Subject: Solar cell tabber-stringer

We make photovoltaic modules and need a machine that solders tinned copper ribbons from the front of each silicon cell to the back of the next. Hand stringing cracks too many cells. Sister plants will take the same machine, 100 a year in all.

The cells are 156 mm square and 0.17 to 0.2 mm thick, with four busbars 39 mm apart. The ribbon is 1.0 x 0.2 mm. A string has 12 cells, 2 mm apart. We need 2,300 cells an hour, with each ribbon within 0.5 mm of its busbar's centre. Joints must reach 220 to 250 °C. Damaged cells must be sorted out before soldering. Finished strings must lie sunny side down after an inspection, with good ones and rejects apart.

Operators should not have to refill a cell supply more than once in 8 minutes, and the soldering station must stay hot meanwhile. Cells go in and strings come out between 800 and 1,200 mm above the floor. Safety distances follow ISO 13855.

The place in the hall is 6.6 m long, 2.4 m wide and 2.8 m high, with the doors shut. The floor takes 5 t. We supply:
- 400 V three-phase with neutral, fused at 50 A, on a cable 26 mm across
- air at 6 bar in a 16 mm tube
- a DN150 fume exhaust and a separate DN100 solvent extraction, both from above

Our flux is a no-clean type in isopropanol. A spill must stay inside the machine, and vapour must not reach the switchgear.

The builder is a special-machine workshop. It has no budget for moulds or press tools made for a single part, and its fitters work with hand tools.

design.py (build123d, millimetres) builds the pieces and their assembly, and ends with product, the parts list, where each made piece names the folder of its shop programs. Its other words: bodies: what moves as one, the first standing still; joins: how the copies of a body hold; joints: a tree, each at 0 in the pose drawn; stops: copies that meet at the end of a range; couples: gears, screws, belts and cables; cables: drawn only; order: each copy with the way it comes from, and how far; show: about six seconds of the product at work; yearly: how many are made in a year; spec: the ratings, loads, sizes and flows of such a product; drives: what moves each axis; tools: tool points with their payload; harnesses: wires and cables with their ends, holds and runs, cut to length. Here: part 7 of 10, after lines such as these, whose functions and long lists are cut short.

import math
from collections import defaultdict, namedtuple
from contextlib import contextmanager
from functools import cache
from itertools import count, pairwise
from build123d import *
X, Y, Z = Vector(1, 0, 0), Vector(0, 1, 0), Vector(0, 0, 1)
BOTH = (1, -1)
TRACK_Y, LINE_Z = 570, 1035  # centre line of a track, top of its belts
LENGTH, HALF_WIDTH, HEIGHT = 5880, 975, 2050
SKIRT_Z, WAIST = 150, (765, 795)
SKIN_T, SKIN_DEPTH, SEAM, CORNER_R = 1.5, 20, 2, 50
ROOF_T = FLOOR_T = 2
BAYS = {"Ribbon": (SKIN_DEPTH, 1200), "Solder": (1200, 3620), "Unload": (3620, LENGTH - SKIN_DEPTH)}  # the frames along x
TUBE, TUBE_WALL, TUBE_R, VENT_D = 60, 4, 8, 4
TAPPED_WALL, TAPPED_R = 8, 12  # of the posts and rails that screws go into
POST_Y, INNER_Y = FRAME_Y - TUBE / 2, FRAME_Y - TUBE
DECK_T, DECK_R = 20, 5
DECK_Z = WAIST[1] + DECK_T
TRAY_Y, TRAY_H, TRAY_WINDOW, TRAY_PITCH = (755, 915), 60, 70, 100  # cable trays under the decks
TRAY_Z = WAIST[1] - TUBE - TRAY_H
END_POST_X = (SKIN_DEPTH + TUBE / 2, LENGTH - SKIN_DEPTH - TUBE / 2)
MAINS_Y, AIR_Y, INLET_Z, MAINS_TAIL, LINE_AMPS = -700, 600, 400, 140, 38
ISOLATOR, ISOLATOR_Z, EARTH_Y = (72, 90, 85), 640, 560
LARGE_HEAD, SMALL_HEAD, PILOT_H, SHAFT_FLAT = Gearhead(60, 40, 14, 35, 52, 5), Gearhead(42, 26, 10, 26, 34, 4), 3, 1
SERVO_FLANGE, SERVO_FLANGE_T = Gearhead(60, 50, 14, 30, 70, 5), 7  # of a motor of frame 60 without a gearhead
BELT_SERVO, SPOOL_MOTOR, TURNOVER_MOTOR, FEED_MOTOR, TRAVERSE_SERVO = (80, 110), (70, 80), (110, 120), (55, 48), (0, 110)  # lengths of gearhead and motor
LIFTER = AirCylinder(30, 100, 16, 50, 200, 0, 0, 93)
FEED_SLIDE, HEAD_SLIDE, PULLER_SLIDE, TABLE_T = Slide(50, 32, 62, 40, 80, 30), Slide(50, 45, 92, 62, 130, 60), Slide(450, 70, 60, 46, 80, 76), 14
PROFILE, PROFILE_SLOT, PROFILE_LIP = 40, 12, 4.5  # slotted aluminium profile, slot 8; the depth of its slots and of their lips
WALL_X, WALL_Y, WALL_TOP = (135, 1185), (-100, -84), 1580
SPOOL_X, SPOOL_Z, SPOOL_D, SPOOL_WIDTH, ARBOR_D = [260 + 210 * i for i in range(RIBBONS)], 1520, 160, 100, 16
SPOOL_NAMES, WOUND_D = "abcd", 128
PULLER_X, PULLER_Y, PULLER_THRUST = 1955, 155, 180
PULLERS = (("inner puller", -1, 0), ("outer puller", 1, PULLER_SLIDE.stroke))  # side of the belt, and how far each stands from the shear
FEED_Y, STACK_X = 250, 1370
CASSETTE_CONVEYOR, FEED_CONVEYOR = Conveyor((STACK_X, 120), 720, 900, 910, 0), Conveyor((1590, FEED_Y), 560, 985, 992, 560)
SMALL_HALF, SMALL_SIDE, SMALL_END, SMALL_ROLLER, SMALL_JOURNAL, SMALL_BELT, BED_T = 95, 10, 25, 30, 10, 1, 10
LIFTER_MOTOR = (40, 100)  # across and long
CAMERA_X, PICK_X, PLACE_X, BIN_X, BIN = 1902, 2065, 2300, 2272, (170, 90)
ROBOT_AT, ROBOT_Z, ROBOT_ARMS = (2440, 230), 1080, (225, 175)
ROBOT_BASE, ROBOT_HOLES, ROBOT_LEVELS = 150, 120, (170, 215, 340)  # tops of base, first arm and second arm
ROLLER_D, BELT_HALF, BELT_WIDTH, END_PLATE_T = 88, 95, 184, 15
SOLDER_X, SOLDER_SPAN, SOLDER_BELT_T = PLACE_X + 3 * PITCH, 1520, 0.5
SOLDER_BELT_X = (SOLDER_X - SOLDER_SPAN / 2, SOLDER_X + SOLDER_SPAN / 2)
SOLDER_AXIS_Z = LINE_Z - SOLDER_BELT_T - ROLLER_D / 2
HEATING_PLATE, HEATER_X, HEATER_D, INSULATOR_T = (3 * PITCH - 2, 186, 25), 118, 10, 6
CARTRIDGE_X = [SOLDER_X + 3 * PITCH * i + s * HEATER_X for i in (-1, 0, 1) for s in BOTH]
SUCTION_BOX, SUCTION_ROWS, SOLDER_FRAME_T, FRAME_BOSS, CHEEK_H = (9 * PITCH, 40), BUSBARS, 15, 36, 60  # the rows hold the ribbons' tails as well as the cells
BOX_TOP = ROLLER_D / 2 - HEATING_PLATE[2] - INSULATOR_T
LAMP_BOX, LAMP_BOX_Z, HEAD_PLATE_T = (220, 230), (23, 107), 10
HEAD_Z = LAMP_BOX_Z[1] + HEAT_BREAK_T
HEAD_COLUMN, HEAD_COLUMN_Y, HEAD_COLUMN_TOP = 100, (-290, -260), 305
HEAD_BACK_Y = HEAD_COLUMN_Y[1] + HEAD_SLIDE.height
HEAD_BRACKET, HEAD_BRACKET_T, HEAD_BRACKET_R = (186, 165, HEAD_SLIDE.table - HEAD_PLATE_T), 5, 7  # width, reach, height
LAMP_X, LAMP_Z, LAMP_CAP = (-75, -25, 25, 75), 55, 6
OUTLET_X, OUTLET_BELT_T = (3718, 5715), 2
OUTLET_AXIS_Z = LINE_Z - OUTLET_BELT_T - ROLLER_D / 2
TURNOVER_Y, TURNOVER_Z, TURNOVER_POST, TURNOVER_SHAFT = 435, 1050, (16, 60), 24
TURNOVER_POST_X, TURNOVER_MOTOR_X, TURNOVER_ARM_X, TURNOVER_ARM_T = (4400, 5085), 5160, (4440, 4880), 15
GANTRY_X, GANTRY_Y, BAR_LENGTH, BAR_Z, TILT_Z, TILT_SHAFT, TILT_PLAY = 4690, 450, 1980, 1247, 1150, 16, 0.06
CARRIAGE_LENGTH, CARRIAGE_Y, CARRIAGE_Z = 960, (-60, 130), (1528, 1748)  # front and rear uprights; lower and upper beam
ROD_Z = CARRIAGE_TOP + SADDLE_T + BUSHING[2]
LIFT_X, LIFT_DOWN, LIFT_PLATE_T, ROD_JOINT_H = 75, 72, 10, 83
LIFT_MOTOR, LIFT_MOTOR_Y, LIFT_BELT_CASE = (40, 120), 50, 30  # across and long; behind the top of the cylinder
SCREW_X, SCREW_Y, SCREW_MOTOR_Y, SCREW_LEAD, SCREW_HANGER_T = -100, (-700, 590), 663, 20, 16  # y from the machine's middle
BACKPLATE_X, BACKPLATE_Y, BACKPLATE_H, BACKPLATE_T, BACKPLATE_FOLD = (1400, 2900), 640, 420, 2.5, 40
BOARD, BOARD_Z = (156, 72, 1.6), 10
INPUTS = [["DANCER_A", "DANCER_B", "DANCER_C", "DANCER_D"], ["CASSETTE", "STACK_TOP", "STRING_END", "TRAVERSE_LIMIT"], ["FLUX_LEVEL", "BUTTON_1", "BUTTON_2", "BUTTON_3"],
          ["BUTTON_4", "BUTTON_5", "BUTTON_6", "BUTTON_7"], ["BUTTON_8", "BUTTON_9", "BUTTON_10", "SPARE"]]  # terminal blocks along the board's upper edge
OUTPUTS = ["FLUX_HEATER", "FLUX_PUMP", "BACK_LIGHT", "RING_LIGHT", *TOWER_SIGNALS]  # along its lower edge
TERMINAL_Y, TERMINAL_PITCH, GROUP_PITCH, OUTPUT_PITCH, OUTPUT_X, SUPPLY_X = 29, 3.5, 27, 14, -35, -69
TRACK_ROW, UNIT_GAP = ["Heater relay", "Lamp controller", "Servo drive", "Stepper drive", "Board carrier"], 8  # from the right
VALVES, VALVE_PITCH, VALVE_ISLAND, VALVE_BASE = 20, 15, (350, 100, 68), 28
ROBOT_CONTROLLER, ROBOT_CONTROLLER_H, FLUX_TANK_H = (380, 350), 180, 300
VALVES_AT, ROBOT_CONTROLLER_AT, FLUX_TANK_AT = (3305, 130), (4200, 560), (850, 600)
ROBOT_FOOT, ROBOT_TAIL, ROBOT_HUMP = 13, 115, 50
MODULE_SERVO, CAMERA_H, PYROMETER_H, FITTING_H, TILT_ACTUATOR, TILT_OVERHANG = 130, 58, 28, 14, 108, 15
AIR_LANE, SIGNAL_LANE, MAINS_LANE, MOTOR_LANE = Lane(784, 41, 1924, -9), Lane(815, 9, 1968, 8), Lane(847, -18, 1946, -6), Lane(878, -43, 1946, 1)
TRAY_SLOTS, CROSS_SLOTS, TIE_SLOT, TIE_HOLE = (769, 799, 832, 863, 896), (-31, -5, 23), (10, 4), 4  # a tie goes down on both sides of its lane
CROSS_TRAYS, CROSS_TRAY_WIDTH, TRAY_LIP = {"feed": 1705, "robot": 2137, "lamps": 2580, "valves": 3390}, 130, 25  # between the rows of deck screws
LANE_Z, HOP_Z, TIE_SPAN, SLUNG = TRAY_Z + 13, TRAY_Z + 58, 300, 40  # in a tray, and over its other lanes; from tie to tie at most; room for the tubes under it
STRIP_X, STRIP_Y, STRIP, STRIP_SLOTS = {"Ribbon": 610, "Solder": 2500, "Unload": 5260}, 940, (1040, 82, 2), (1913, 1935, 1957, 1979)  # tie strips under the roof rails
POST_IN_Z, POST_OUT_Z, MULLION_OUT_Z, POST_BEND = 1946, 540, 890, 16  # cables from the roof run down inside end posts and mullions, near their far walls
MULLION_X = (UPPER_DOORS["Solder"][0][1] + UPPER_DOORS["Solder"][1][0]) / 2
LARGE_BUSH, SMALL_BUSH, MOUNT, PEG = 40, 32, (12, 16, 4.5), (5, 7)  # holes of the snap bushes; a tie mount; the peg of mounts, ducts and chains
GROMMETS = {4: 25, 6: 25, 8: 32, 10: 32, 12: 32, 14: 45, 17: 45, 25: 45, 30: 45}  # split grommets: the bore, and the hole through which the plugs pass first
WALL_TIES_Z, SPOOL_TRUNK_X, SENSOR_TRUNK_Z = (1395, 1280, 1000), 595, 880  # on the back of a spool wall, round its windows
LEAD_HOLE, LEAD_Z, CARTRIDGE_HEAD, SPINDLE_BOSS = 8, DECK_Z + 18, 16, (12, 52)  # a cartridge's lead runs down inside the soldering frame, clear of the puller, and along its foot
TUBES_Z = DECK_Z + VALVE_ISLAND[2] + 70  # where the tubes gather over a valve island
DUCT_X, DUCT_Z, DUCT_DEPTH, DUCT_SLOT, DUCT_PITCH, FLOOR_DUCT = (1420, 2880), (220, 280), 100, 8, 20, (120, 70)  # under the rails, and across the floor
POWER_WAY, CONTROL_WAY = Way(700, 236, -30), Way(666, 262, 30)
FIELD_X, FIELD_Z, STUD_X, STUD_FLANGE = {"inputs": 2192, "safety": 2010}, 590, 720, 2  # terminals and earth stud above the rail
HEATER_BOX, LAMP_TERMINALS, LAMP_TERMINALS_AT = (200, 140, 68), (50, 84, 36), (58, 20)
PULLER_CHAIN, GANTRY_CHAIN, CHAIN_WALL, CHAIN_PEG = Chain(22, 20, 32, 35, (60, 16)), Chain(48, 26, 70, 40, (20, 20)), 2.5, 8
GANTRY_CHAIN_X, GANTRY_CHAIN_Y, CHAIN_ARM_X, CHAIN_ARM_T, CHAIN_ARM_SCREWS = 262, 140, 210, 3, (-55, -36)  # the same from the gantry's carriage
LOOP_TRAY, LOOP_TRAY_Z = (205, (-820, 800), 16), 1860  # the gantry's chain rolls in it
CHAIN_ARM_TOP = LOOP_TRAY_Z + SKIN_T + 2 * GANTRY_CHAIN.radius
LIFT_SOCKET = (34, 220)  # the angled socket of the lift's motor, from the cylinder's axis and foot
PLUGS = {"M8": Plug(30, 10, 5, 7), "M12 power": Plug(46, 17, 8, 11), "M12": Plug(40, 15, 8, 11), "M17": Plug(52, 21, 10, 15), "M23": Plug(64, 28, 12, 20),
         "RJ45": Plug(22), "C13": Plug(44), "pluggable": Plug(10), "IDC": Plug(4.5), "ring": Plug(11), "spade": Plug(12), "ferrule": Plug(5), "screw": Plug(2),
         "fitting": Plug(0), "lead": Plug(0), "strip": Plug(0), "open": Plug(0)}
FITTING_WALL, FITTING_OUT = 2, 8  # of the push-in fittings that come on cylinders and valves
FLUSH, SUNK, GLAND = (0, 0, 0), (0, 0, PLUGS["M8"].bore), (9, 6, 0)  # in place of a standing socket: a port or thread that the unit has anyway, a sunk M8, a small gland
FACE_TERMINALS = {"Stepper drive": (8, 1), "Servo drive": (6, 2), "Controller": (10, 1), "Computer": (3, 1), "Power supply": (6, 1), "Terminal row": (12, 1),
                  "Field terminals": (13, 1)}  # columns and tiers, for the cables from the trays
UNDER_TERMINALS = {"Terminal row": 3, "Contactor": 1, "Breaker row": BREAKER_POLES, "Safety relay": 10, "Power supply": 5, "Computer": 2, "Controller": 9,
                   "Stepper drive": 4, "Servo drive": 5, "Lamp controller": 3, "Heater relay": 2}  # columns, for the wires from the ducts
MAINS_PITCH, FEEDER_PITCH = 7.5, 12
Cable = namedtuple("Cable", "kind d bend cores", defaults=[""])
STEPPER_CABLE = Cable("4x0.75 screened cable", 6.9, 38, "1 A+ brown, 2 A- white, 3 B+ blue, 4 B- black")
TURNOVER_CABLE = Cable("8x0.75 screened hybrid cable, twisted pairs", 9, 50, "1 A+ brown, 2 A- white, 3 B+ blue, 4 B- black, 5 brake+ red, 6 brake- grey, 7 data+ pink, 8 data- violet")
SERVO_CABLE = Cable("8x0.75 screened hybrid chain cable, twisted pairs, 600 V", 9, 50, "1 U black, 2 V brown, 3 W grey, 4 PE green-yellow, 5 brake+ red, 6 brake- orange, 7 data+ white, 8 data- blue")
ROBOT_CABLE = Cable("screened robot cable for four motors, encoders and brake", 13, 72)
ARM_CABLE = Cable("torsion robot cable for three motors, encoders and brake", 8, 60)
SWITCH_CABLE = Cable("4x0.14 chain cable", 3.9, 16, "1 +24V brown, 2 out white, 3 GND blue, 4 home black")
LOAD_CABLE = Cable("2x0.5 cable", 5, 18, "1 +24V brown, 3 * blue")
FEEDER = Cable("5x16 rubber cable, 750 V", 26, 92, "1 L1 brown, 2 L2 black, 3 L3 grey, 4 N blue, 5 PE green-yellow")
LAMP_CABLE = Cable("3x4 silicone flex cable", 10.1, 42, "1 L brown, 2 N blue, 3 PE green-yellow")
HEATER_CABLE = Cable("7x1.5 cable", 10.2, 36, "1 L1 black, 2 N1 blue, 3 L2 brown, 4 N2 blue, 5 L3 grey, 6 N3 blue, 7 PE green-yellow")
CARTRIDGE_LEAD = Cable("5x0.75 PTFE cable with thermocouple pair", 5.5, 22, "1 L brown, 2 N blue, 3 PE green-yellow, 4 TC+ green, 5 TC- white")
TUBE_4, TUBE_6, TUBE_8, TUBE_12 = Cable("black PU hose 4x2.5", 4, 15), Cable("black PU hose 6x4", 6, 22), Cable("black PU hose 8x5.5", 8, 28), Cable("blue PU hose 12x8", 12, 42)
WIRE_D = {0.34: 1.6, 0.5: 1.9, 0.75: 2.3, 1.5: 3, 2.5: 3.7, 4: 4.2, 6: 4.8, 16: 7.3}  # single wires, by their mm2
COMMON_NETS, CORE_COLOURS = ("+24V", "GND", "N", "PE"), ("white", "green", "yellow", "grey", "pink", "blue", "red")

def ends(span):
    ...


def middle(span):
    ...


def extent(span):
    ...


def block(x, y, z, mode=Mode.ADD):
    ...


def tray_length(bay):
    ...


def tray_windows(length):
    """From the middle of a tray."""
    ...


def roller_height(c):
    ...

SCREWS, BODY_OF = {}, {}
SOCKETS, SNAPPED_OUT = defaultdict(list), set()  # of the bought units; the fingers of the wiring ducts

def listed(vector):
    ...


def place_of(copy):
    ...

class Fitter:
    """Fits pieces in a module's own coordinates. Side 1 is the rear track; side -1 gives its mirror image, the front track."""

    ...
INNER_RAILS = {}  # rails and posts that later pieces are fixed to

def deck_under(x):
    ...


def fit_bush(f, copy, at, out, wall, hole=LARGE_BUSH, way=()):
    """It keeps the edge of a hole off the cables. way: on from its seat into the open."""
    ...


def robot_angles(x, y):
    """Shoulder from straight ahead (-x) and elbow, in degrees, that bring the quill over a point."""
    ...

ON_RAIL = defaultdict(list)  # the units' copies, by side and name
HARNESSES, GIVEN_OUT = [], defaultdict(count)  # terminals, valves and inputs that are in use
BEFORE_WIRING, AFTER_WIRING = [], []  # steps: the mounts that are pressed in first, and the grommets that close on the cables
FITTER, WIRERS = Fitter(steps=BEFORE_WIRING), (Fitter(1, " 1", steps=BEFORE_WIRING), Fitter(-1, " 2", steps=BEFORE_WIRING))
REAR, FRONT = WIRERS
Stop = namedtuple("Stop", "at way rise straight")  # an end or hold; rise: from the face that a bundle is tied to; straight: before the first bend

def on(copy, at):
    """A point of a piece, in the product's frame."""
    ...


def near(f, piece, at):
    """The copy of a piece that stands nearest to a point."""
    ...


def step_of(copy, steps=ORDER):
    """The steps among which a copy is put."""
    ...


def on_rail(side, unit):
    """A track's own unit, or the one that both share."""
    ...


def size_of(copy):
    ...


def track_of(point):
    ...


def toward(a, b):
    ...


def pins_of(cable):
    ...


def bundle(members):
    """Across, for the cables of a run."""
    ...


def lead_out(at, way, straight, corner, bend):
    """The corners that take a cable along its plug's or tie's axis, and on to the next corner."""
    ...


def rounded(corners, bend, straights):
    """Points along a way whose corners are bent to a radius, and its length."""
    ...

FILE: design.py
class Harness:
    """Ends, holds and the runs between them. Points are given in a fitter's coordinates; the cut lengths follow from the ways."""

    def __init__(self, name, after=None):
        self.name, self.after = name, after or LAST_BEFORE_WIRING
        self.ends, self.holds, self.stops, self.runs, self.cables, self.wires, self.members, self.grommets = {}, {}, {}, [], [], [], [], {}
        HARNESSES.append(self)

    def end(self, f, name, piece, by, at, out, row=None, socket=None, rim=0, **more):
        """at: on the face of the unit. socket: its outside, height and bore, if they are not those of the plug. rim: the bore of a wide mouth."""
        copy, plug = piece and near(f, piece, at), next(plug for kind, plug in PLUGS.items() if by.startswith(kind))
        name, at, out, (outside, height, inside) = name + f.track, f.point(at), f.way(out), socket or plug[1:]
        if copy and (height or inside):
            add_socket(copy, at, out, outside, height, inside)
        mouth = at + out * height * bool(copy)
        words = {"on": copy, "by": by, "at": listed(mouth), "along" if by == "strip" else "out": listed(out), "row": row and listed(f.way(row)),
                 "keyed": (plug.reach > 20 or "pluggable" in by) and "a marker sleeve with the tag of its socket",
                 "pitch": by in ("ferrule", "screw") and TERMINAL_PITCH, **more}
        if rim:
            words.update(at=listed(mouth + out.cross(X if abs(out.X) < 0.5 else Y) * rim / 2), pins={"1": listed(mouth)})
        self.ends[name] = {word: value for word, value in words.items() if value}
        self.stops[name] = Stop(mouth + out * plug.reach + (f.way(row) * 4 if "ring" in by else Vector()), out, None, 2)
        return name

    def unit_end(self, name, copy, by, at, out, row=None, **more):
        """An end on a unit, in the unit's own coordinates."""
        out, row = (way and on(copy, way) - on(copy, (0, 0, 0)) for way in (out, row))
        return self.end(FITTER, name, copy, by, on(copy, at), out, row, **more)

    def top_end(self, name, copy, u=0, ledge=1, pitch=MAINS_PITCH, w=None):
        """Terminals on the upper or lower ledge of a unit on a rail. u: along x from its middle; w: from the rail, if not half its depth."""
        _, height, depth = size_of(copy)
        return self.unit_end(name, copy, "ferrule", (-u * track_of(on(copy, Z)).side, ledge * height / 2, w or depth / 2), ledge * Y, X, pitch=pitch)

    def board_end(self, f, ref, u, v):
        """A terminal block of a track's interface board."""
        board, name, out = near(f, "Interface board", (0, BACKPLATE_Y, 0)), ref + f.track, Z * math.copysign(1, v)
        self.ends[name] = {"board": board, "ref": ref}
        self.stops[name] = Stop(on(board, (u, v, BOARD[2] + 3.5)) + out * 9.5, out, None, 2)
        return name

    def output(self, f, signal):
        i = OUTPUTS.index(signal)
        return self.board_end(f, f"J{len(INPUTS) + 2 + i}", OUTPUT_X + OUTPUT_PITCH * (i + 1 / 8), -TERMINAL_Y)

    def at(self, f, name):
        """Where the cable leaves an end or passes a hold."""
        return f.point(self.stops[name].at)

    def hold(self, f, kind, at, along, rise=None, straight=2, **words):
        name = f"{kind} {len(self.holds) + 1}"
        self.holds[name], self.stops[name] = words, Stop(f.point(at), f.way(along), rise and f.way(rise), straight)
        return name

    def branch(self, f, at, along):
        return self.hold(f, "branch", at, along)

    def tie(self, f, piece, at, rise, along, through=0, span=16, **words):
        """A cable tie at a point of a face: round the piece, through its slots, or through two holes that are drilled for it."""
        copy = near(f, piece, at)
        for s in BOTH if through else ():
            f.hole(copy, Vector(at) + along.cross(rise).normalized() * s * span / 2, -rise, TIE_HOLE, through)
        return self.hold(f, "tie", at, along, rise, tie=copy, **words)

    def mount(self, f, piece, at, rise, along, wall=PEG[1] + 3, after=None, way=()):
        """A cable tie on a mount that is pressed into the piece. after: the copy that both follow, where no hand would reach them later."""
        copy, aside = near(f, piece, at), Fitter(f.side, f.track, f.origin, []) if after else f
        f.hole(copy, at, -rise, PEG[0], wall)
        mount = aside.put("Tie mount", at, rise, along, BODY_OF[copy], come=[rise * (PEG[1] + 2), *way], press=copy)
        if after:
            steps, i = step_of(after)
            steps.insert(i + 1, *aside.steps)
        return self.tie(f, mount, Vector(at) + rise * MOUNT[2], rise, along, **({"after": mount} if after else {}))

    def grommet(self, f, x, y, z=DECK_Z, out=Z, copy=None):
        """A split grommet, in the deck unless a piece is named. It is chosen and pushed in once the harness lies."""
        at = Vector(x, y, z)
        name = self.hold(f, "grommet", at - out * (DECK_T / 2 - 1), out, straight=DECK_T / 2 + 1)
        self.grommets[name] = f, at, out, copy or deck_under(x)
        return name

    def run(self, f, *via, **words):
        """Ends and holds, and between them the corners of the way. slack: beyond the length of that way; bend: a wider radius than the cables ask."""
        start, corners = via[0], []
        for each in via[1:]:
            if isinstance(each, str):
                self.runs.append((start, corners, each, words))
                start, corners = each, []
            else:
                corners.append(f.point(each))
        return start

    def comb(self, f, teeth, along, lead, *last, **words):
        """Runs that join a common way one by one. teeth: each is an end and its corners, the last of which lies on that way; they join it up to `lead` further on."""
        trunk, *teeth = sorted(map(list, teeth), key=lambda tooth: Vector(tooth[-1]).dot(along))
        joint = None
        for tooth in teeth:
            if not joint or (self.at(f, joint) - Vector(tooth[-1])).dot(along) < lead / 2:
                joint = self.branch(f, Vector(tooth[-1]) + along * lead, along)
                self.run(f, *trunk, joint, **(words if len(trunk) == 1 else {}))
                trunk = [joint]
            self.run(f, *tooth, joint)
        return self.run(f, *trunk, *last)

    def cable(self, cable, load, source, tag="", amps=0.1, pins=None):
        """tag: the signal of a core marked *, and the prefix of the others. pins: at the source, by net, if they don't count up from 1."""
        cores = []
        for i, core in enumerate(filter(None, cable.cores.split(", "))):
            pin, signal, colour = core.split()
            net = tag if signal == "*" else signal if signal in COMMON_NETS or not tag else f"{tag} {signal}"
            idle = signal == "PE" or signal.startswith(("data", "TC"))
            far = pins[net] if pins else pin if self.ends[source].get("by", "").startswith("M") else i + 1
            cores.append([net, pin, str(far), colour, 0 if idle else min(amps, 0.5) if "brake" in signal else amps])
        self.cables.append({"kind": cable.kind, "d": cable.d, "from": load, "to": source, **({"cores": cores} if cores else {} if "hose" in cable.kind else {"amps": amps})})
        self.members.append((load, source, cable))

    def wire(self, net, a, b, mm2, colour, amps=0.1):
        """A single wire between two (end, pin)."""
        self.wires.append([net, *[f"{end}.{pin}" for end, pin in (a, b)], f"{mm2} mm2 {colour}", amps])
        self.members.append((a[0], b[0], Cable(colour, WIRE_D[mm2], 2.5 * WIRE_D[mm2] + 3)))

    def single(self, f, cable, *via, tag="", amps=0.1, **words):
        """One cable or tube from end to end."""
        self.cable(cable, via[0], self.run(f, *via, **words), tag, amps)

    def lay_trunks(self):
        """Only harnesses in trays and ducts have any."""

    def ways_from(self, start):
        """For each stop that hangs together with it, the runs that lead there."""
        joined, ways, reached = defaultdict(list), {start: set()}, [start]
        for i, (a, _, b, _) in enumerate(self.runs):
            joined[a].append((b, i))
            joined[b].append((a, i))
        for stop in reached:
            for other, i in joined[stop]:
                if other not in ways:
                    ways[other] = ways[stop] | {i}
                    reached.append(other)
        return ways

    def contents(self):
        """What lies in each run."""
        inside = [[] for _ in self.runs]
        for a, b, cable in self.members:
            for i in self.ways_from(a)[b]:
                inside[i].append(cable)
        return inside

    def cut(self, a, corners, b, words, members):
        """A run with its length. Bundles of four and more are tied."""
        words, tied = dict(words), len(members) > 3 and not {"chain", "in", "cover"} & set(words)
        bend = max(words.pop("bend", 0), 2 * bundle(members), *[each.bend for each in members])
        way = [self.stops[a].at, *corners, self.stops[b].at]
        for name in (a, b):
            at, out, _, straight = self.stops[name]
            if (name in self.holds or self.ends[name].get("by") == "strip") and out.dot(way[1] - at) < 0:
                out = -out
            first = lead_out(at, out, straight, way[1], bend)
            way = [at, *first, *way[2:]] if len(way) > 2 or len(first) == 2 else way
            way.reverse()
        points, length = rounded(way, bend, [self.stops[name].straight for name in (a, b)])
        length = words.pop("length", length) + words.pop("slack", 0)
        if "in" in words and points:
            points[:0] = [way[0] + (points[0] - way[0]) * i / 4 for i in (1, 2, 3)]
        via = [a, math.ceil(length + 0.3), *[[round(v, 1) for v in point] for point in points if "chain" not in words], b]
        return {"via": via, **words, **({"cover": "ties"} if tied and length > 195 else {})}

    def entries(self):
        """What comes to the panels from the left may be a harness of its own."""
        self.lay_trunks()
        inside, across_at = self.contents(), defaultdict(float)
        for (a, _, b, _), members in zip(self.runs, inside):
            for name in (a, b):
                across_at[name] = max(across_at[name], bundle(members))
        for name, words in self.holds.items():
            stop = self.stops[name]
            if stop.rise:
                self.stops[name] = stop = stop._replace(at=stop.at + stop.rise * (across_at[name] / 2 + 0.3))
            if name in self.grommets:
                words["by"] = fit_grommet(*self.grommets[name], across_at[name])
            words.update(at=listed(stop.at), along=listed(stop.way))
        runs, main = [self.cut(*run, members) for run, members in zip(self.runs, inside)], self.ways_from(max(self.ends, key=lambda end: self.stops[end].at.X))
        for name, kept in ((self.name, main), (self.name + " from the left", [stop for stop in self.stops if stop not in main])):
            parts = {"ends": {end: words for end, words in self.ends.items() if end in kept}, "holds": {hold: words for hold, words in self.holds.items() if hold in kept},
                     "runs": [run for run in runs if run["via"][0] in kept], "cables": [cable for cable in self.cables if cable["from"] in kept],
                     "wires": [wire for wire in self.wires if wire[1].rpartition(".")[0] in kept]}
            if kept:
                yield {"name": name, "after": self.after, **{word: part for word, part in parts.items() if part}}


def add_socket(copy, at, out, outside, height, inside):
    own = place_of(copy).inverse()
    mouth, tip = ((own * Location(p)).position for p in (at, at + out))
    socket = listed(mouth), listed(tip - mouth), outside, height, inside
    if socket not in (drawn := SOCKETS[copy.rpartition("-")[0]]):
        drawn.append(socket)


def fitting(tube):
    """The words of an end that is a push-in fitting."""
    return {"socket": (tube.d + 2 * FITTING_WALL, FITTING_OUT, tube.d)}


def fit_grommet(f, at, out, copy, across):
    inside = max(size for size in GROMMETS if size <= across + 1)
    f.hole(copy, at, -out, GROMMETS[inside], DECK_T if "deck" in copy else FLOOR_T)
    return Fitter(f.side, f.track, f.origin, AFTER_WIRING).put(f"Split grommet {inside}", at, out, come=[out * (DECK_T + 2)], press=copy)


def rungs(length):
    """The bars between a tray's windows, from its middle."""
    return [x + TRAY_PITCH / 2 for x in tray_windows(length)[:-1]]


class TrayHarness(Harness):
    """Cables of one kind, tied in their lane of the trays. home: the x toward which they run; link: the cross tray through which they change sides.
    A trunk lies in a cross tray, or heads one way along x in a long tray."""

    def __init__(self, name, lane, home, link=None):
        super().__init__(name)
        self.lane, self.home, self.link, self.tied, self.junctions, self.drops = lane, home, link, defaultdict(dict), set(), []

    def tray_tie(self, f, start, way, trunk=None):
        """At the first rung from start on. trunk: the cross tray, or the heading if it is not `way`."""
        trunk = trunk or way
        places = rungs(2 * TRAY_Y[0]) if trunk in CROSS_TRAYS else [middle(BAYS[bay]) + x for bay in BAYS for x in rungs(tray_length(bay))]
        at = min((p for p in places if (p - start) * way >= 0), key=lambda p: abs(p - start))
        if at not in (ties := self.tied[f.side, trunk]):
            if trunk in CROSS_TRAYS:
                ties[at] = self.tie(f, "Cross tray", (CROSS_TRAYS[trunk] + self.lane.across, at, TRAY_Z + SKIN_T), Z, Y)
            else:
                ties[at] = self.tie(f, deck_under(at).split()[0] + " cable tray", (at, self.lane.y, TRAY_Z + SKIN_T), Z, X)
        return ties[at]

    def into_tray(self, f, x, y, tray=None, way=None):
        """The corners from under the deck to the lane, and the first tie."""
        if tray:
            way, lane = way or 1, CROSS_TRAYS[tray] + self.lane.across
            return (x, y, HOP_Z), (lane, y + 60 * way, HOP_Z - 12), self.tray_tie(f, y + 150 * way, way, tray)
        way, lane = way or toward(x, self.home), self.lane.y
        if abs(lane - y) < 60 and y > TRAY_Y[0] + 10:
            return (x, y, LANE_Z + 20), (x + 70 * way, lane, LANE_Z), self.tray_tie(f, x + 100 * way, way)
        return (x, y, HOP_Z), (x, lane - 8, HOP_Z - 3), (x + 110 * way, lane, LANE_Z), self.tray_tie(f, x + 140 * way, way)

    def down(self, f, x, y, tray=None, way=None):
        """Through the deck to the tray. Gives the grommet."""
        grommet = self.grommet(f, x, y)
        self.run(f, grommet, *self.into_tray(f, x, y, tray, way))
        return grommet

    def from_below(self, f, start, way, trunk=None, stiff=False):
        """Up through the window nearest to start, and to the rung on one side of it. A stiff cable arches over that rung to the next."""
        tie = self.tray_tie(f, start + way * TRAY_PITCH * stiff, way, trunk)
        return self.at(f, tie) - (Y if trunk in CROSS_TRAYS else X) * way * (TRAY_PITCH * (0.5 + stiff) + 12) + Z * (32 if stiff else 7), tie

    def junction(self, f, tray, way, heading):
        """From a cross tray over the lanes, to a rung on one side of it."""
        x = CROSS_TRAYS[tray] + self.lane.across
        tie = self.tray_tie(f, x + 170 * way, way, heading)
        if (tray, tie) not in self.junctions:
            self.junctions.add((tray, tie))
            self.run(f, self.tray_tie(f, TRAY_Y[0] - 150, -1, tray), (x, TRAY_Y[0] - 70, HOP_Z), (x, self.lane.y - 8, HOP_Z), (x + 130 * way, self.lane.y, LANE_Z + 4), tie)
        return f.side, heading, self.stops[tie].at.X

    def follow(self, load, f):
        """Takes a load's cable to a long tray of one side. Gives its heading, and where it comes in."""
        ties = {tie: (*trunk, at) for trunk, row in self.tied.items() for at, tie in row.items()}
        side, trunk, at = next(ties[stop] for stop in self.ways_from(load) if stop in ties)
        if trunk in CROSS_TRAYS:
            side, trunk, at = self.junction(WIRERS[side < 0], trunk, *[toward(CROSS_TRAYS[trunk], self.home)] * 2)
        if side != f.side:
            self.junction(WIRERS[side < 0], self.link, -trunk, trunk)
            side, trunk, at = self.junction(f, self.link, *[toward(CROSS_TRAYS[self.link], self.home)] * 2)
        return trunk, at

    def rise(self, end, cable):
        """From a robot controller up to the tray."""
        f = track_of(self.stops[end].at)
        at = self.at(f, end)
        self.run(f, end, (at.X, max(at.Y + cable.bend + 8, self.lane.y - 20), at.Z), *self.from_below(f, at.X - 60, -1))

    def drop(self, load, source, cable, *corners):
        """From the tray to an end that looks out toward the doors. corners: the first from that end, if it doesn't."""
        self.drops.append((load, source, cable, corners))

    def terminal(self, f, load, unit, by="ferrule", **more):
        """The next free terminal on a unit's face, from the left."""
        copy = on_rail(f.side, unit)
        (columns, tiers), (width, height, depth) = FACE_TERMINALS[copy.rpartition("-")[0]], size_of(copy)
        tier, column = divmod(next(GIVEN_OUT[copy, "face"]), columns)
        at = (width * (0.5 - (column + 0.5) / columns) * track_of(on(copy, Z)).side, 0.3 * height * ((tiers - 1) / 2 - tier), depth)
        return self.unit_end(f"{unit.lower()} for {load}", copy, by, at, Z, Y, **more)

    def connect(self, f, cable, load, unit, amps=0.1, by="ferrule", tag=None, **more):
        source = self.terminal(f, load, unit, by, **more)
        self.drop(load, source, cable)
        self.cable(cable, load, source, load if tag is None else tag, amps)

    def to_board(self, f, load, signal, amps):
        """The outputs lie along the board's lower edge."""
        block = self.output(f, signal)
        self.drop(load, block, LOAD_CABLE, self.at(f, block) - Z * (LOAD_CABLE.bend + 4))
        self.cable(LOAD_CABLE, load, block, signal, amps, {"+24V": 1, signal: 2})

    def strip_ties(self, f, bay, first, last):
        """Along a roof strip, at its slots."""
        first, last = (round((x - STRIP_X[bay]) / TRAY_PITCH) for x in (first, last))
        steps = [*range(first, last, toward(first, last) * TIE_SPAN // TRAY_PITCH), last]
        return [self.tie(f, "Tie strip", (STRIP_X[bay] + TRAY_PITCH * i, STRIP_Y, self.lane.z), -Y, X) for i in steps]

    def down_the_post(self, f, x):
        """The corners from a roof strip into an end post, down inside it and out to the tray."""
        way, y, z = toward(LENGTH / 2, x), POST_Y + self.lane.shift, POST_IN_Z + (self.lane.z - POST_IN_Z) / 5
        return (x - way * 60, y, z), (x + way * POST_BEND, y, z), *self.out_of_post(f, x)

    def out_of_post(self, f, x):
        way, u = toward(LENGTH / 2, x), x + self.lane.shift
        return (u, POST_Y + POST_BEND, POST_OUT_Z), (u, min(self.lane.y, INNER_Y - 65), POST_OUT_Z), *self.from_below(f, x - way * 130, -way)

    def down_the_mullion(self, f, side, grommet):
        """The corners from one side of the mullion to a grommet beside its foot."""
        y, foot = POST_Y + self.lane.shift / 2, self.at(f, grommet)
        return ((MULLION_X + side * 55, y, POST_IN_Z), (MULLION_X - side * POST_BEND / 2, y, POST_IN_Z), (MULLION_X + POST_BEND / 2, y, MULLION_OUT_Z),
                (foot.X, y, MULLION_OUT_Z), (foot.X, foot.Y, MULLION_OUT_Z), grommet)

    def lay_trunks(self):
        for load, source, cable, corners in self.drops:
            f, stiff = track_of(self.stops[source].at), cable.bend > 60
            (heading, first), at = self.follow(load, f), Vector(corners[-1]) if corners else self.at(f, source)
            start = heading * max(heading * at.X - 60, heading * first + TRAY_PITCH * stiff)
            window, tie = self.from_below(f, start, -heading, heading, stiff)
            back = [(window.X + 12 * heading, window.Y, max(at.Z, TRAY_Z - 110))] if (window.X - at.X) * heading > 15 else []
            self.run(f, source, *corners, (at.X, max(at.Y + cable.bend + 8, self.lane.y - 20), at.Z), *back, window, tie)
        if self.link:
            self.run(FITTER, *[self.tray_tie(f, 0, 1, self.link) for f in WIRERS])
        for (side, trunk), ties in self.tied.items():
            f = WIRERS[side < 0]
            for a, b in pairwise(sorted(ties)):
                parts = math.ceil((b - a) / TIE_SPAN)
                for i in range(1, parts):
                    self.tray_tie(f, a + (b - a) * i / parts - TRAY_PITCH / 2, 1, trunk)
            self.run(f, *[ties[at] for at in sorted(ties)])


class AirHarness(TrayHarness):
    """The tubes from the valve islands, and beside them the cables of the cylinders' position switches."""

    def __init__(self, f):
        super().__init__("Air" + f.track, AIR_LANE, VALVES_AT[0])
        self.f, self.tubes, self.switches, self.first = f, [], [], self.tray_tie(f, VALVES_AT[1] + 200, 1, "valves")

    def feed(self, f, tube, load, x, y, z):
        """From a port on top of the island."""
        port = self.end(f, "port for " + load.removesuffix(f.track), "Valve island", "fitting", (x, y, z), Z, **fitting(tube))
        self.tubes.append([port, (x, VALVES_AT[1], TUBES_Z)])
        self.cable(tube, load, port)

    def valve(self, f, loads, vacuum=False):
        """The next free valve or ejector."""
        i = VALVES - 1 - next(GIVEN_OUT[f.side, "ejectors"]) if vacuum else next(GIVEN_OUT[f.side, "valves"])
        for load, s in zip(loads, BOTH):
            self.feed(f, TUBE_4, load, VALVES_AT[0] + VALVE_PITCH * (i - (VALVES - 1) / 2), VALVES_AT[1] + 8 * s, DECK_Z + VALVE_ISLAND[2])

    def switch(self, f, load, cable=SWITCH_CABLE):
        """The next free input."""
        at = Vector(VALVES_AT[0] + 20 * (next(GIVEN_OUT[f.side, "inputs"]) - 6), VALVES_AT[1] + VALVE_ISLAND[1] / 2, DECK_Z + VALVE_BASE / 2)
        socket = self.end(f, "input for " + load.removesuffix(f.track), "Valve island", f"M8 {pins_of(cable)}", at, Y)
        self.switches.append([socket, at + 60 * Y])
        self.cable(cable, load, socket, load)

    def actuator(self, f, name, copy, out, ports, switch=None, vacuum=False):
        """The ends on a cylinder, in its own coordinates. They are plugged as it is fitted, and laid to the island later."""
        tubes = [self.unit_end(f"{name} {way}{f.track}", copy, "fitting", at, out, after=copy, **fitting(TUBE_4)) for way, at in zip("AB", ports)]
        self.valve(f, tubes, vacuum)
        if switch:
            tubes.append(self.unit_end(f"{name} switches{f.track}", copy, "M8 4", switch, out, after=copy))
            self.switch(f, tubes[-1])
        return tubes

    def gather(self, f, ends, reach, *last):
        """From ends that lie side by side, straight out by `reach`, to a hold."""
        for end in ends:
            out = f.way(self.stops[end].way)
            self.run(f, end, f.point(self.ends[end]["at"]) + out * reach, *last)

    def lay_trunks(self):
        f, x = self.f, VALVES_AT[0] + VALVE_ISLAND[0] / 2 + 50
        for teeth, y, level in ((self.tubes, VALVES_AT[1], TUBES_Z), (self.switches, VALVES_AT[1] + 60, DECK_Z + 70)):
            grommet = self.comb(f, teeth, X, 45, (x, y, level), self.grommet(f, x, y))
            self.run(f, grommet, (x, y, HOP_Z - 5), (CROSS_TRAYS["valves"] + self.lane.across + 5, y + 75, HOP_Z - 10), self.first)
        for tray in ("feed", "lamps"):
            self.junction(f, tray, 1, 1)
        for heading in BOTH:
            self.junction(f, "valves", -heading, heading)
        super().lay_trunks()


class DuctHarness(Harness):
    """Panel wiring, loose in the ducts under the rails and across the floor."""

    def __init__(self, name, way):
        super().__init__(name)
        self.way, self.drops = way, defaultdict(list)

    def terminal(self, name, copy, by="ferrule", row=Z, **more):
        """The next free one on a unit's underside, from the left. A track's own units are wired on the bench."""
        f, unit, (width, height, depth) = track_of(on(copy, Z)), copy.rpartition("-")[0], size_of(copy)
        u = width * (0.5 - (next(GIVEN_OUT[copy, "under"]) + 0.5) / UNDER_TERMINALS[unit]) * f.side
        bench = unit in TRACK_ROW and near(f, "Wiring duct", (0, BACKPLATE_Y, 0))
        end = self.unit_end(name, copy, by, (u, -height / 2, 0.7 * depth - 12), -Y, row, after=bench, **more)
        x, y, _ = self.at(f, end)
        return self.join(end, *[(x, POWER_WAY.y, DUCT_Z[1] + 4)] * (y > POWER_WAY.y + 16))

    def join(self, end, *corners):
        """corners: from the end to above the duct."""
        f = track_of(self.stops[end].at)
        x = Vector(corners[-1]).X if corners else self.stops[end].at.X
        SNAPPED_OUT.update(math.floor((middle(DUCT_X) - x + s * 7) * f.side / DUCT_PITCH) for s in BOTH)
        self.drops[f.side, toward(x, middle(DUCT_X) + self.way.crossing)].append([end, *corners, (x, self.way.y, self.way.z)])
        return end

    def link(self, cable, name, a, b, amps=0.1, by="ferrule"):
        self.cable(cable, self.terminal(name, a, by), self.terminal("source of " + name, b, by), name, amps)

    def lay_trunks(self):
        x, level, mouths = middle(DUCT_X) + self.way.crossing, middle(DUCT_Z), []
        for f in WIRERS:
            mouths.append(self.branch(f, (x, BACKPLATE_Y - 2 * BACKPLATE_FOLD, level), Y))
            for way in BOTH:
                teeth = self.drops[f.side, way]
                close = [tooth for tooth in teeth if abs(tooth[-1][0] - x) < 140]
                for *tooth, (u, _, _) in close:
                    self.run(f, *tooth, (u, POWER_WAY.y, level), *[(x, POWER_WAY.y, level)] * (abs(u - x) > 45), (x, BACKPLATE_Y + 12, level), mouths[-1])
                inside = {"in": near(f, "Wiring duct", (x, self.way.y, level))}
                joint = self.comb(f, [tooth for tooth in teeth if tooth not in close], way * X, 70, **inside)
                self.run(f, joint, (x, POWER_WAY.y, level), mouths[-1], **(inside if abs(self.stops[joint].at.X - x) > 200 else {}))
        self.run(FITTER, *mouths, **{"in": "Floor duct-1"})


def on_wall(h, f, x, z, along, **words):
    """A tie on the back of a spool wall."""
    return h.tie(f, "Spool wall", (x, TRACK_Y + WALL_Y[0], z), -Y, along, extent(WALL_Y), **words)


def through_chain(h, f, chain, travel, fixed, moving):
    h.run(f, fixed, moving, chain=True, length=travel / 2 + sum(chain.ties) + 2 * chain.spare + math.pi * chain.radius)


def to_the_gantry(h, side):
    """From the front end post along the roof strip and the loop tray, and through the chain. side: of the chain's middle. Gives the tie on the chain arm."""
    x, floor, y = GANTRY_X + GANTRY_CHAIN_X + 10 * side, LOOP_TRAY_Z + SKIN_T, GANTRY_CHAIN_Y - GANTRY_CHAIN.ties[0]
    ties = h.strip_ties(FRONT, "Unload", x + 200, END_POST_X[1] - 170)
    h.run(FRONT, *ties, *h.down_the_post(FRONT, END_POST_X[1]))
    fixed = h.mount(FITTER, "Loop tray", (x, y, floor), Z, Y, SKIN_T)
    lying = [h.tie(FITTER, "Loop tray", (x, y - 270 * i, floor), Z, Y, SKIN_T, 20) for i in (3, 2, 1)]
    h.run(FITTER, ties[0], (x, -POST_Y, h.lane.z), (x, LOOP_TRAY[1][0] + 30, floor + 10), *lying, fixed)
    moving = h.mount(FITTER, "Chain arm", (x, GANTRY_Y + y, CHAIN_ARM_TOP), Z, Y, CHAIN_ARM_T)
    through_chain(h, FITTER, GANTRY_CHAIN, 2 * TRACK_Y, fixed, moving)
    return moving


def wire_motors(f):
    """Each motor has a plug of its own, and one screened cable to its drive."""
    h, wall = TrayHarness("Motors" + f.track, MOTOR_LANE, on(on_rail(f.side, "Servo drive"), Z).X), TRACK_Y + WALL_Y[0]

    def motor(f_at, name, piece, cable, amps, at, out, *way):
        end = h.end(f_at, name, piece, "M12 power 4" if cable is STEPPER_CABLE else "M17 8", at, out)
        h.run(f_at, end, *way)
        h.connect(f, cable, end, "Servo drive" if cable is SERVO_CABLE else "Stepper drive", amps, f"pluggable 5.08 {pins_of(cable)}")

    x = TURNOVER_MOTOR_X + sum(TURNOVER_MOTOR) - 15
    motor(f, "turnover", "Turnover motor", TURNOVER_CABLE, 5, (x, TURNOVER_Y, TURNOVER_Z - LARGE_HEAD.size / 2 + 1), -Z, h.down(f, x, TURNOVER_Y))
    level, *lower = WALL_TIES_Z
    trunk = [on_wall(h, f, SPOOL_TRUNK_X, z, Z) for z in lower]
    h.run(f, *trunk, h.down(f, SPOOL_TRUNK_X, wall - 30))
    for letter, x in zip(SPOOL_NAMES, SPOOL_X):
        at, way = Vector(x, wall - sum(SPOOL_MOTOR) + 10, SPOOL_Z - LARGE_HEAD.size / 2 + 1), toward(x, SPOOL_TRUNK_X)
        tied = [(x, wall - 5, level), on_wall(h, f, x + 100 * way, level, X), (SPOOL_TRUNK_X, wall - 5, level)] if x in (SPOOL_X[0], SPOOL_X[-1]) else [(SPOOL_TRUNK_X, wall - 15, level - 20)]
        motor(f, "spool " + letter, "Spool motor", STEPPER_CABLE, 4, at, -Z, (x, at.Y, level), *tied, trunk[0])
    reach, under = SMALL_HALF + SMALL_SIDE + sum(FEED_MOTOR) - 9, DECK_Z - SMALL_HEAD.size / 2 + 1
    x, y = CASSETTE_CONVEYOR.start[0] + reach, CASSETTE_CONVEYOR.start[1]
    fit_bush(f, deck_under(x), (x, y, DECK_Z), Z, DECK_T, SMALL_BUSH, [-80 * Y])  # the plug reaches into it
    motor(f, "cassette belt", "Feed motor", STEPPER_CABLE, 2, (x, y, under + roller_height(CASSETTE_CONVEYOR)), -Z, *h.into_tray(f, x, y, "feed"))
    x, y = FEED_CONVEYOR.start[0] + FEED_CONVEYOR.driven, FEED_Y - reach
    motor(f, "feed belt", "Feed motor", STEPPER_CABLE, 2, (x, y, under + roller_height(FEED_CONVEYOR)), -Z, h.down(f, x, y, "robot"))
    at, (window, tie) = Vector(STACK_X + LIFTER_MOTOR[0] / 2, FEED_Y, WAIST[1] - LIFTER.length - LIFTER_MOTOR[1] / 2), h.from_below(f, FEED_Y + 60, 1, "feed")
    motor(f, "lifter", "Lifter", SERVO_CABLE, 1.1, at, X, (window.X, window.Y, at.Z), window, tie)
    tail, limits = PULLER_X + PULLER_SLIDE.stroke + PULLER_SLIDE.end + MODULE_SERVO, []
    for name, side, _ in PULLERS:
        y = TRACK_Y + side * PULLER_Y
        grommet, arch = h.down(f, tail + 95, y, way=-1), DECK_Z + 180
        motor(f, name, "Linear module", SERVO_CABLE, 1.6, (tail - 25, y, DECK_Z + 61), Z, (tail - 25, y, arch), (tail + 95, y, arch), grommet)
        limits.append(h.end(f, name + " limits", "Linear module", "M8 4", (tail - 70, y, DECK_Z + 61), Z))
        h.run(f, limits[-1], (tail - 70, y, arch + 10), (tail + 95, y, arch + 10), grommet, bend=70)
    y, under = TRACK_Y - BELT_HALF - END_PLATE_T - sum(BELT_SERVO) + 15, 1 - LARGE_HEAD.size / 2
    motor(f, "solder belt", "Belt servo", SERVO_CABLE, 2.8, (SOLDER_BELT_X[1], y, SOLDER_AXIS_Z + under), -Z, h.down(f, SOLDER_BELT_X[1], y, "valves"))
    x, grommet = OUTLET_X[0], h.grommet(f, OUTLET_X[0], y)
    motor(f, "outlet belt", "Belt servo", SERVO_CABLE, 2.8, (x, y, OUTLET_AXIS_Z + under), -Z, grommet)
    rail = h.mount(f, INNER_RAILS["Unload", "earth"], (BAYS["Unload"][0] + TUBE, TRACK_Y - 60, WAIST[1] - TUBE + 20), X, Y, TAPPED_WALL, way=[-200 * Z, 100 * X])
    h.run(f, grommet, (x, y, HOP_Z + 5), rail, (x, TRAY_Y[0] - 30, HOP_Z), (x - 20, h.lane.y - 15, HOP_Z - 20), (x - 150, h.lane.y, LANE_Z), h.tray_tie(f, x - 200, -1))
    if f.side > 0:
        at = Vector(GANTRY_X + SCREW_X, SCREW_MOTOR_Y + sum(TRAVERSE_SERVO) - 15, ROD_Z + SERVO_FLANGE.size / 2)
        motor(f, "traverse", "Traverse servo", SERVO_CABLE, 2.8, at, Z, (at.X, at.Y, h.lane.z + 4), (at.X + 60, POST_Y + 8, h.lane.z),
              *h.strip_ties(f, "Unload", at.X + 170, END_POST_X[1] - 170), *h.down_the_post(f, END_POST_X[1]))
    else:
        at, moving = Vector(GANTRY_X + LIFT_X + LIFT_SOCKET[0], GANTRY_Y + LIFT_MOTOR_Y, CARRIAGE_Z[0] + PROFILE / 2 + LIFT_PLATE_T + LIFT_SOCKET[1]), to_the_gantry(h, -1)
        over = h.at(FITTER, moving) + Vector(0, -85, 5)
        motor(FITTER, "gantry lift", "Lift cylinder", SERVO_CABLE, 1.1, at, Z, (at.X, at.Y, at.Z + 120), (at.X + 25, over.Y - 20, over.Z), over, moving)
    for end in limits:
        h.connect(f, SWITCH_CABLE, end, "Servo drive", by="pluggable 3.81 4")


def controller_socket(h, f, name, by, u):
    """On the face of a robot controller that looks toward the doors."""
    return h.unit_end(name + f.track, near(f, "Robot controller", (*ROBOT_CONTROLLER_AT, 0)), by, (u, ROBOT_CONTROLLER[1] / 2, ROBOT_CONTROLLER_H / 2), Y, X)

def wire_robot(f):
    """Its maker's cables: one from the controller to the base, and one in a conduit from there to the second arm."""
    h, (x, y) = TrayHarness("Robot cable" + f.track, MOTOR_LANE, ROBOT_CONTROLLER_AT[0]), ROBOT_AT
    at, source = Vector(x + ROBOT_TAIL, y, ROBOT_Z + 90), controller_socket(h, f, "robot controller", "M23 19", -120)
    base = h.end(f, "robot", "Robot base", "M23 19", at, X)
    h.run(f, base, at + 185 * X, h.down(f, at.X + 185, y, "lamps"), bend=100)
    h.drop(base, source, ROBOT_CABLE)
    h.cable(ROBOT_CABLE, base, source, amps=3)
    h, top = Harness("Robot arm cable" + f.track), ROBOT_Z + ROBOT_LEVELS[2] + ROBOT_HUMP
    foot, elbow = Vector(x + ROBOT_TAIL - 30, y, ROBOT_Z + ROBOT_LEVELS[0]), Vector(x, y, top) - Vector(polar(ROBOT_ARMS[0], robot_angles(PICK_X, FEED_Y)[0]))
    base, arm = (h.end(f, name.lower(), name, "lead", at, Z, socket=(24, 14, 0)) for name, at in (("Robot base", foot), ("Robot second arm", elbow)))
    h.single(f, ARM_CABLE, arm, elbow + 230 * Z, (foot.X, foot.Y, top + 230), base, amps=2, bend=145, cover="conduit 12")


def from_head(h, f, side, *down):
    """From a wing of the head's bracket in an arch to the back of its column, and down to the deck. Gives the tie on the wing."""
    wing = Vector(SOLDER_X + side * (HEAD_BRACKET[0] / 2 - HEAD_BRACKET_T), TRACK_Y + HEAD_BACK_Y + 50, LINE_Z + HEAD_Z + HEAD_PLATE_T + 88)
    x, y, top = SOLDER_X + side * 36, TRACK_Y + HEAD_COLUMN_Y[0], LINE_Z + HEAD_COLUMN_TOP
    tie, mounts = h.tie(f, "Head bracket", wing, -side * X, Z, HEAD_BRACKET_T), [h.mount(f, "Head column", (x, y, top - drop), -Y, Z) for drop in (20, 260)]
    h.run(f, tie, (wing.X - side * 6, wing.Y + 14, top + 85), (x, y - 24, top + 85), mounts[0], bend=85)
    h.run(f, *mounts, h.down(f, x, y - 25, *down))
    return tie


def wire_lamps(f):
    """The lamps' own leads go round the end of the head to their fuses; one flexible cable feeds these from the lamp controller."""
    box, top = near(f, "Lamp terminals", (SOLDER_X, TRACK_Y, 0)), LINE_Z + HEAD_Z + HEAD_PLATE_T
    width, length, height = LAMP_TERMINALS
    for s, pole, colour in ((1, "L", "brown"), (-1, "N", "blue")):
        h, x, y = Harness(f"Lamp leads {pole}{f.track}", near(f, "Lamp cut-out", (SOLDER_X, TRACK_Y, 0))), SOLDER_X + LAMP_BOX[0] / 2 + 14, TRACK_Y + s * (LAMP_BOX[1] / 2 + LAMP_CAP)
        inlet = Vector(SOLDER_X + width / 2, TRACK_Y + s * length / 4, top + height / 2) + Vector(LAMP_TERMINALS_AT)
        caps = [h.end(f, f"lamp {i + 1}", "Infrared lamp", "lead", (SOLDER_X + u, y, LINE_Z + LAMP_Z), s * Y) for i, u in enumerate(LAMP_X)]
        fuses = h.end(f, "fuses", box, "screw", inlet, X, Y, pitch=5)
        turn = Vector(x, y + s * 16, LINE_Z + LAMP_Z)
        joint = h.comb(f, [[cap, h.at(f, cap) + s * 16 * Y] for cap in caps], X, 22)
        h.run(f, joint, turn, (x, turn.Y, inlet.Z), (x, inlet.Y, inlet.Z), fuses, cover="white sleeve")
        for i, cap in enumerate(caps):
            h.wire(f"lamp {pole}{i + 1}", (cap, 1), (fuses, i + 1), 1.5, "PTFE " + colour, 4.4)
    h = TrayHarness("Lamp cable" + f.track, MAINS_LANE, LENGTH)
    head, tie = h.unit_end("lamp head" + f.track, box, "M23 3", (0, -length / 2, height / 2), -Y), from_head(h, f, 1, "lamps")
    h.run(f, head, (h.at(f, head).X + 8, h.at(f, tie).Y, top + height / 2), tie)
    source, (window, rung) = h.top_end("lamp controller" + f.track, on_rail(f.side, "Lamp controller")), h.from_below(f, TRAY_Y[0] - 60, -1, "lamps", True)
    h.run(f, source, h.at(f, source) + 60 * Z, (window.X, window.Y + 10, TRAY_Z - 90), window, rung)
    h.cable(LAMP_CABLE, head, source, "lamps" + f.track, 17.4)


def heater_socket(h, f, name, by, u, beyond):
    """On the heater box. Gives the end, and the corner over its way through the deck."""
    end = h.end(f, name, "Heater box", by, (SOLDER_X + u * f.side, TRACK_Y - BELT_HALF + HEATER_BOX[1], DECK_Z + HEATER_BOX[2] - 16), Y)
    return end, h.at(f, end) + beyond * Y


def wire_plates(f):
    """On the bench, each cartridge's lead goes down through the frame, and along its foot to a fuse in the heater box. One cable feeds these from the heater relay."""
    face, z = TRACK_Y - BELT_HALF, LINE_Z - SOLDER_BELT_T - HEATING_PLATE[2] / 2
    frame, box = (near(f, piece, (SOLDER_X, face, z)) for piece in ("Solder frame", "Heater box"))
    for i, x in enumerate(CARTRIDGE_X):
        h, y, s = Harness(f"Cartridge {i + 1} of track{f.track}", box), face - SOLDER_FRAME_T / 2, toward(SOLDER_X, x)
        rank, side = round(abs(x - SOLDER_X) / (2 * HEATER_X) - 0.5), SOLDER_X + s * HEATER_BOX[0] / 2
        f.hole(frame, (x, y, SOLDER_AXIS_Z + BOX_TOP), -Z, LEAD_HOLE, BOX_TOP + 62)
        lead = h.end(f, "cartridge", "Cartridge heater", "lead", (x, y, z - 6), -Z, socket=FLUSH)
        fuse = h.end(f, "fuse", box, "ferrule", (side, face + (100, 45, 25)[rank], LEAD_Z + 6), s * X, Z, socket=GLAND, pitch=2)
        if rank:
            places = [SOLDER_X + s * (2 * HEATER_X * k + 15) for k in range(rank, 0, -1)]
            for u, v in ((u, v) for u in places for v in ends(20)):
                f.hole(frame, (u, face, LEAD_Z + v), -Y, TIE_HOLE, SOLDER_FRAME_T)
            way = [(x, y, DECK_Z + 85), (x, face + 8, LEAD_Z + 25), (x - s * 25, face + 5, LEAD_Z), *[h.tie(f, frame, (u, face, LEAD_Z + 6 * (1.5 - rank)), Y, X) for u in places]]
        else:
            way = [(x, y, DECK_Z + 68), (x + s * 35, face + 40, LEAD_Z + 32), (x + s * 35, face + 100, LEAD_Z + 6)]
        h.single(f, CARTRIDGE_LEAD, lead, *way, fuse, tag=f"cartridge {i + 1}", amps=2.6)
    h = Harness("Heater cable" + f.track)
    (box, turn), relay = heater_socket(h, f, "heater box", "M23 7", -30, 52), h.top_end("heater relay" + f.track, on_rail(f.side, "Heater relay"))
    h.single(f, HEATER_CABLE, box, turn, h.grommet(f, turn.X, turn.Y), (turn.X, turn.Y - 4, TRAY_Z - 20), relay, tag="plates" + f.track, amps=5.2)


def wire_supply():
    """From the works' cable through isolator, terminal row and both contactors to the busbars of the breakers."""
    f, h, (_, height, depth) = FITTER, Harness("Supply"), ISOLATOR
    row, first, second, breakers = (copy for unit in ("Terminal row", "Contactor", "Breaker row") for copy in ON_RAIL[-1, unit])
    works = h.end(f, "works", None, "open", (-MAINS_TAIL, MAINS_Y, SKIRT_Z), Z)
    line = h.end(f, "isolator in", "Isolator", "ferrule", (depth, MAINS_Y, ISOLATOR_Z - height / 3), X, Y, pitch=FEEDER_PITCH)
    gland, turn = h.hold(f, "gland", (-11.5, MAINS_Y, INLET_Z), X, straight=27, by="Mains gland-1"), depth + 115
    h.single(f, FEEDER, works, (-MAINS_TAIL, MAINS_Y, INLET_Z), gland, (turn, MAINS_Y, INLET_Z), (turn, MAINS_Y, ISOLATOR_Z - height / 3), line, amps=LINE_AMPS)
    f, h, y = FRONT, TrayHarness("Feeder", MAINS_LANE, LENGTH), -MAINS_Y
    load = h.end(FITTER, "isolator out", "Isolator", "ferrule", (depth, MAINS_Y, ISOLATOR_Z + height / 3), X, Y, pitch=FEEDER_PITCH)
    h.run(f, load, (depth + 80, y, ISOLATOR_Z + height / 3), (depth + 190, y + 20, HOP_Z), (depth + 330, h.lane.y, HOP_Z - 10), h.tray_tie(f, depth + 440, 1))
    inlet = h.top_end("terminal row", row, -30, pitch=FEEDER_PITCH)
    above = h.at(f, inlet)
    h.run(f, inlet, (above.X, above.Y, HOP_Z + 10), (above.X - 60, h.lane.y - 10, HOP_Z - 15), (above.X - 220, h.lane.y, LANE_Z + 5), h.tray_tie(f, BAYS["Ribbon"][1], -1, 1))
    h.cable(FEEDER, load, inlet, amps=LINE_AMPS)
    for name, a, b, ledge, u in (("Line", row, first, 1, (50, 0)), ("Between the contactors", first, second, -1, (0, 0)), ("Switched line", second, breakers, 1, (0, -90))):
        h = Harness(name)
        a, b = (h.top_end(end, copy, at, ledge, FEEDER_PITCH) for end, copy, at in zip(("from", "to"), (a, b), u))
        level = ledge * max(ledge * h.at(f, end).Z for end in (a, b)) + ledge * 42
        h.run(f, a, *[(*tuple(h.at(f, end))[:2], level) for end in (a, b)], b, dressed=True)
        for i, colour in enumerate(("brown", "black", "grey")):
            h.wire(f"{name} L{i + 1}", (a, i + 1), (b, i + 1), 16, colour, LINE_AMPS)
    h = Harness("Unswitched line")
    a, b = h.top_end("from", row, 74), h.top_end("to", breakers, 108)
    level = FIELD_Z - 35
    h.run(f, a, (h.at(f, a).X, BACKPLATE_Y + 12, level), h.mount(f, "Backplate", (middle((h.at(f, a).X, h.at(f, b).X)), BACKPLATE_Y, level), Y, X, BACKPLATE_T),
          (h.at(f, b).X, BACKPLATE_Y + 12, level - 8), b, dressed=True)
    h.wire("L3", (a, 1), (b, 1), 16, "grey", 4)
    h = Harness("Front backplate earth")
    a, b = h.end(f, "stud", "Earth stud", "ring M6", (middle(BACKPLATE_X) - STUD_X, BACKPLATE_Y + STUD_FLANGE, FIELD_Z), -Z, Y), h.top_end("terminal row", row, -72)
    h.run(f, a, b, slack=2)
    h.wire("PE", (a, 1), (b, 1), 16, "green-yellow", 0)


def wire_panel_power():
    """Each load has a breaker of its own; neutral and earth come from the terminal row."""
    h, row, breakers, supply = DuctHarness("Panel power", POWER_WAY), *(on_rail(-1, unit) for unit in ("Terminal row", "Breaker row", "Power supply"))
    neutral, earth, outgoing = (h.terminal(name, row, row=X, pitch=5.2) for name in ("neutral bar", "earth bar", "outgoing terminals"))
    loads = [(unit.lower() + f.track, on_rail(f.side, unit), mm2, amps) for f in WIRERS for unit, mm2, amps in (("Lamp controller", 6, 17.4), ("Heater relay", 6, 15.6), ("Servo drive", 2.5, 8))]
    passed_on = [*[("robot" + f.track, 4.8) for f in WIRERS], *[("blower " + phase, 1.8) for phase in "UVW"], ("fans", 0.7)]
    for i, (name, amps) in enumerate(passed_on[:-1]):
        h.wire(name + " L", (h.terminal("breaker of " + name, breakers), 1), (outgoing, i + 1), 1.5, "black", amps)
    for i, (name, copy, mm2, amps) in enumerate(loads + [("48 V unit", supply, 1.5, 4.5), ("24 V unit", supply, 1.5, 2.3)]):
        end = h.terminal(name, copy, pitch=MAINS_PITCH)
        h.wire(name + " L", (h.terminal("breaker of " + name, breakers), 1), (end, 1), mm2, "black", amps)
        h.wire("N", (neutral, i + 1), (end, 2), mm2, "light blue", amps)
        h.wire("PE", (earth, i + 1), (end, 3), mm2, "green-yellow", 0)
    h.wire("fans L", (h.terminal("breaker of fans", breakers), 1), (outgoing, len(passed_on)), 1.5, "black", passed_on[-1][1])
    source = h.terminal("48 V", supply, pitch=MAINS_PITCH)
    for i, f in enumerate(WIRERS):
        end = h.terminal("stepper drive" + f.track, on_rail(f.side, "Stepper drive"), pitch=MAINS_PITCH)
        for pin, (net, colour) in enumerate((("+48V", "violet"), ("0V", "white")), 1):
            h.wire(net, (source, 2 * i + pin), (end, pin), 2.5, colour, 8)
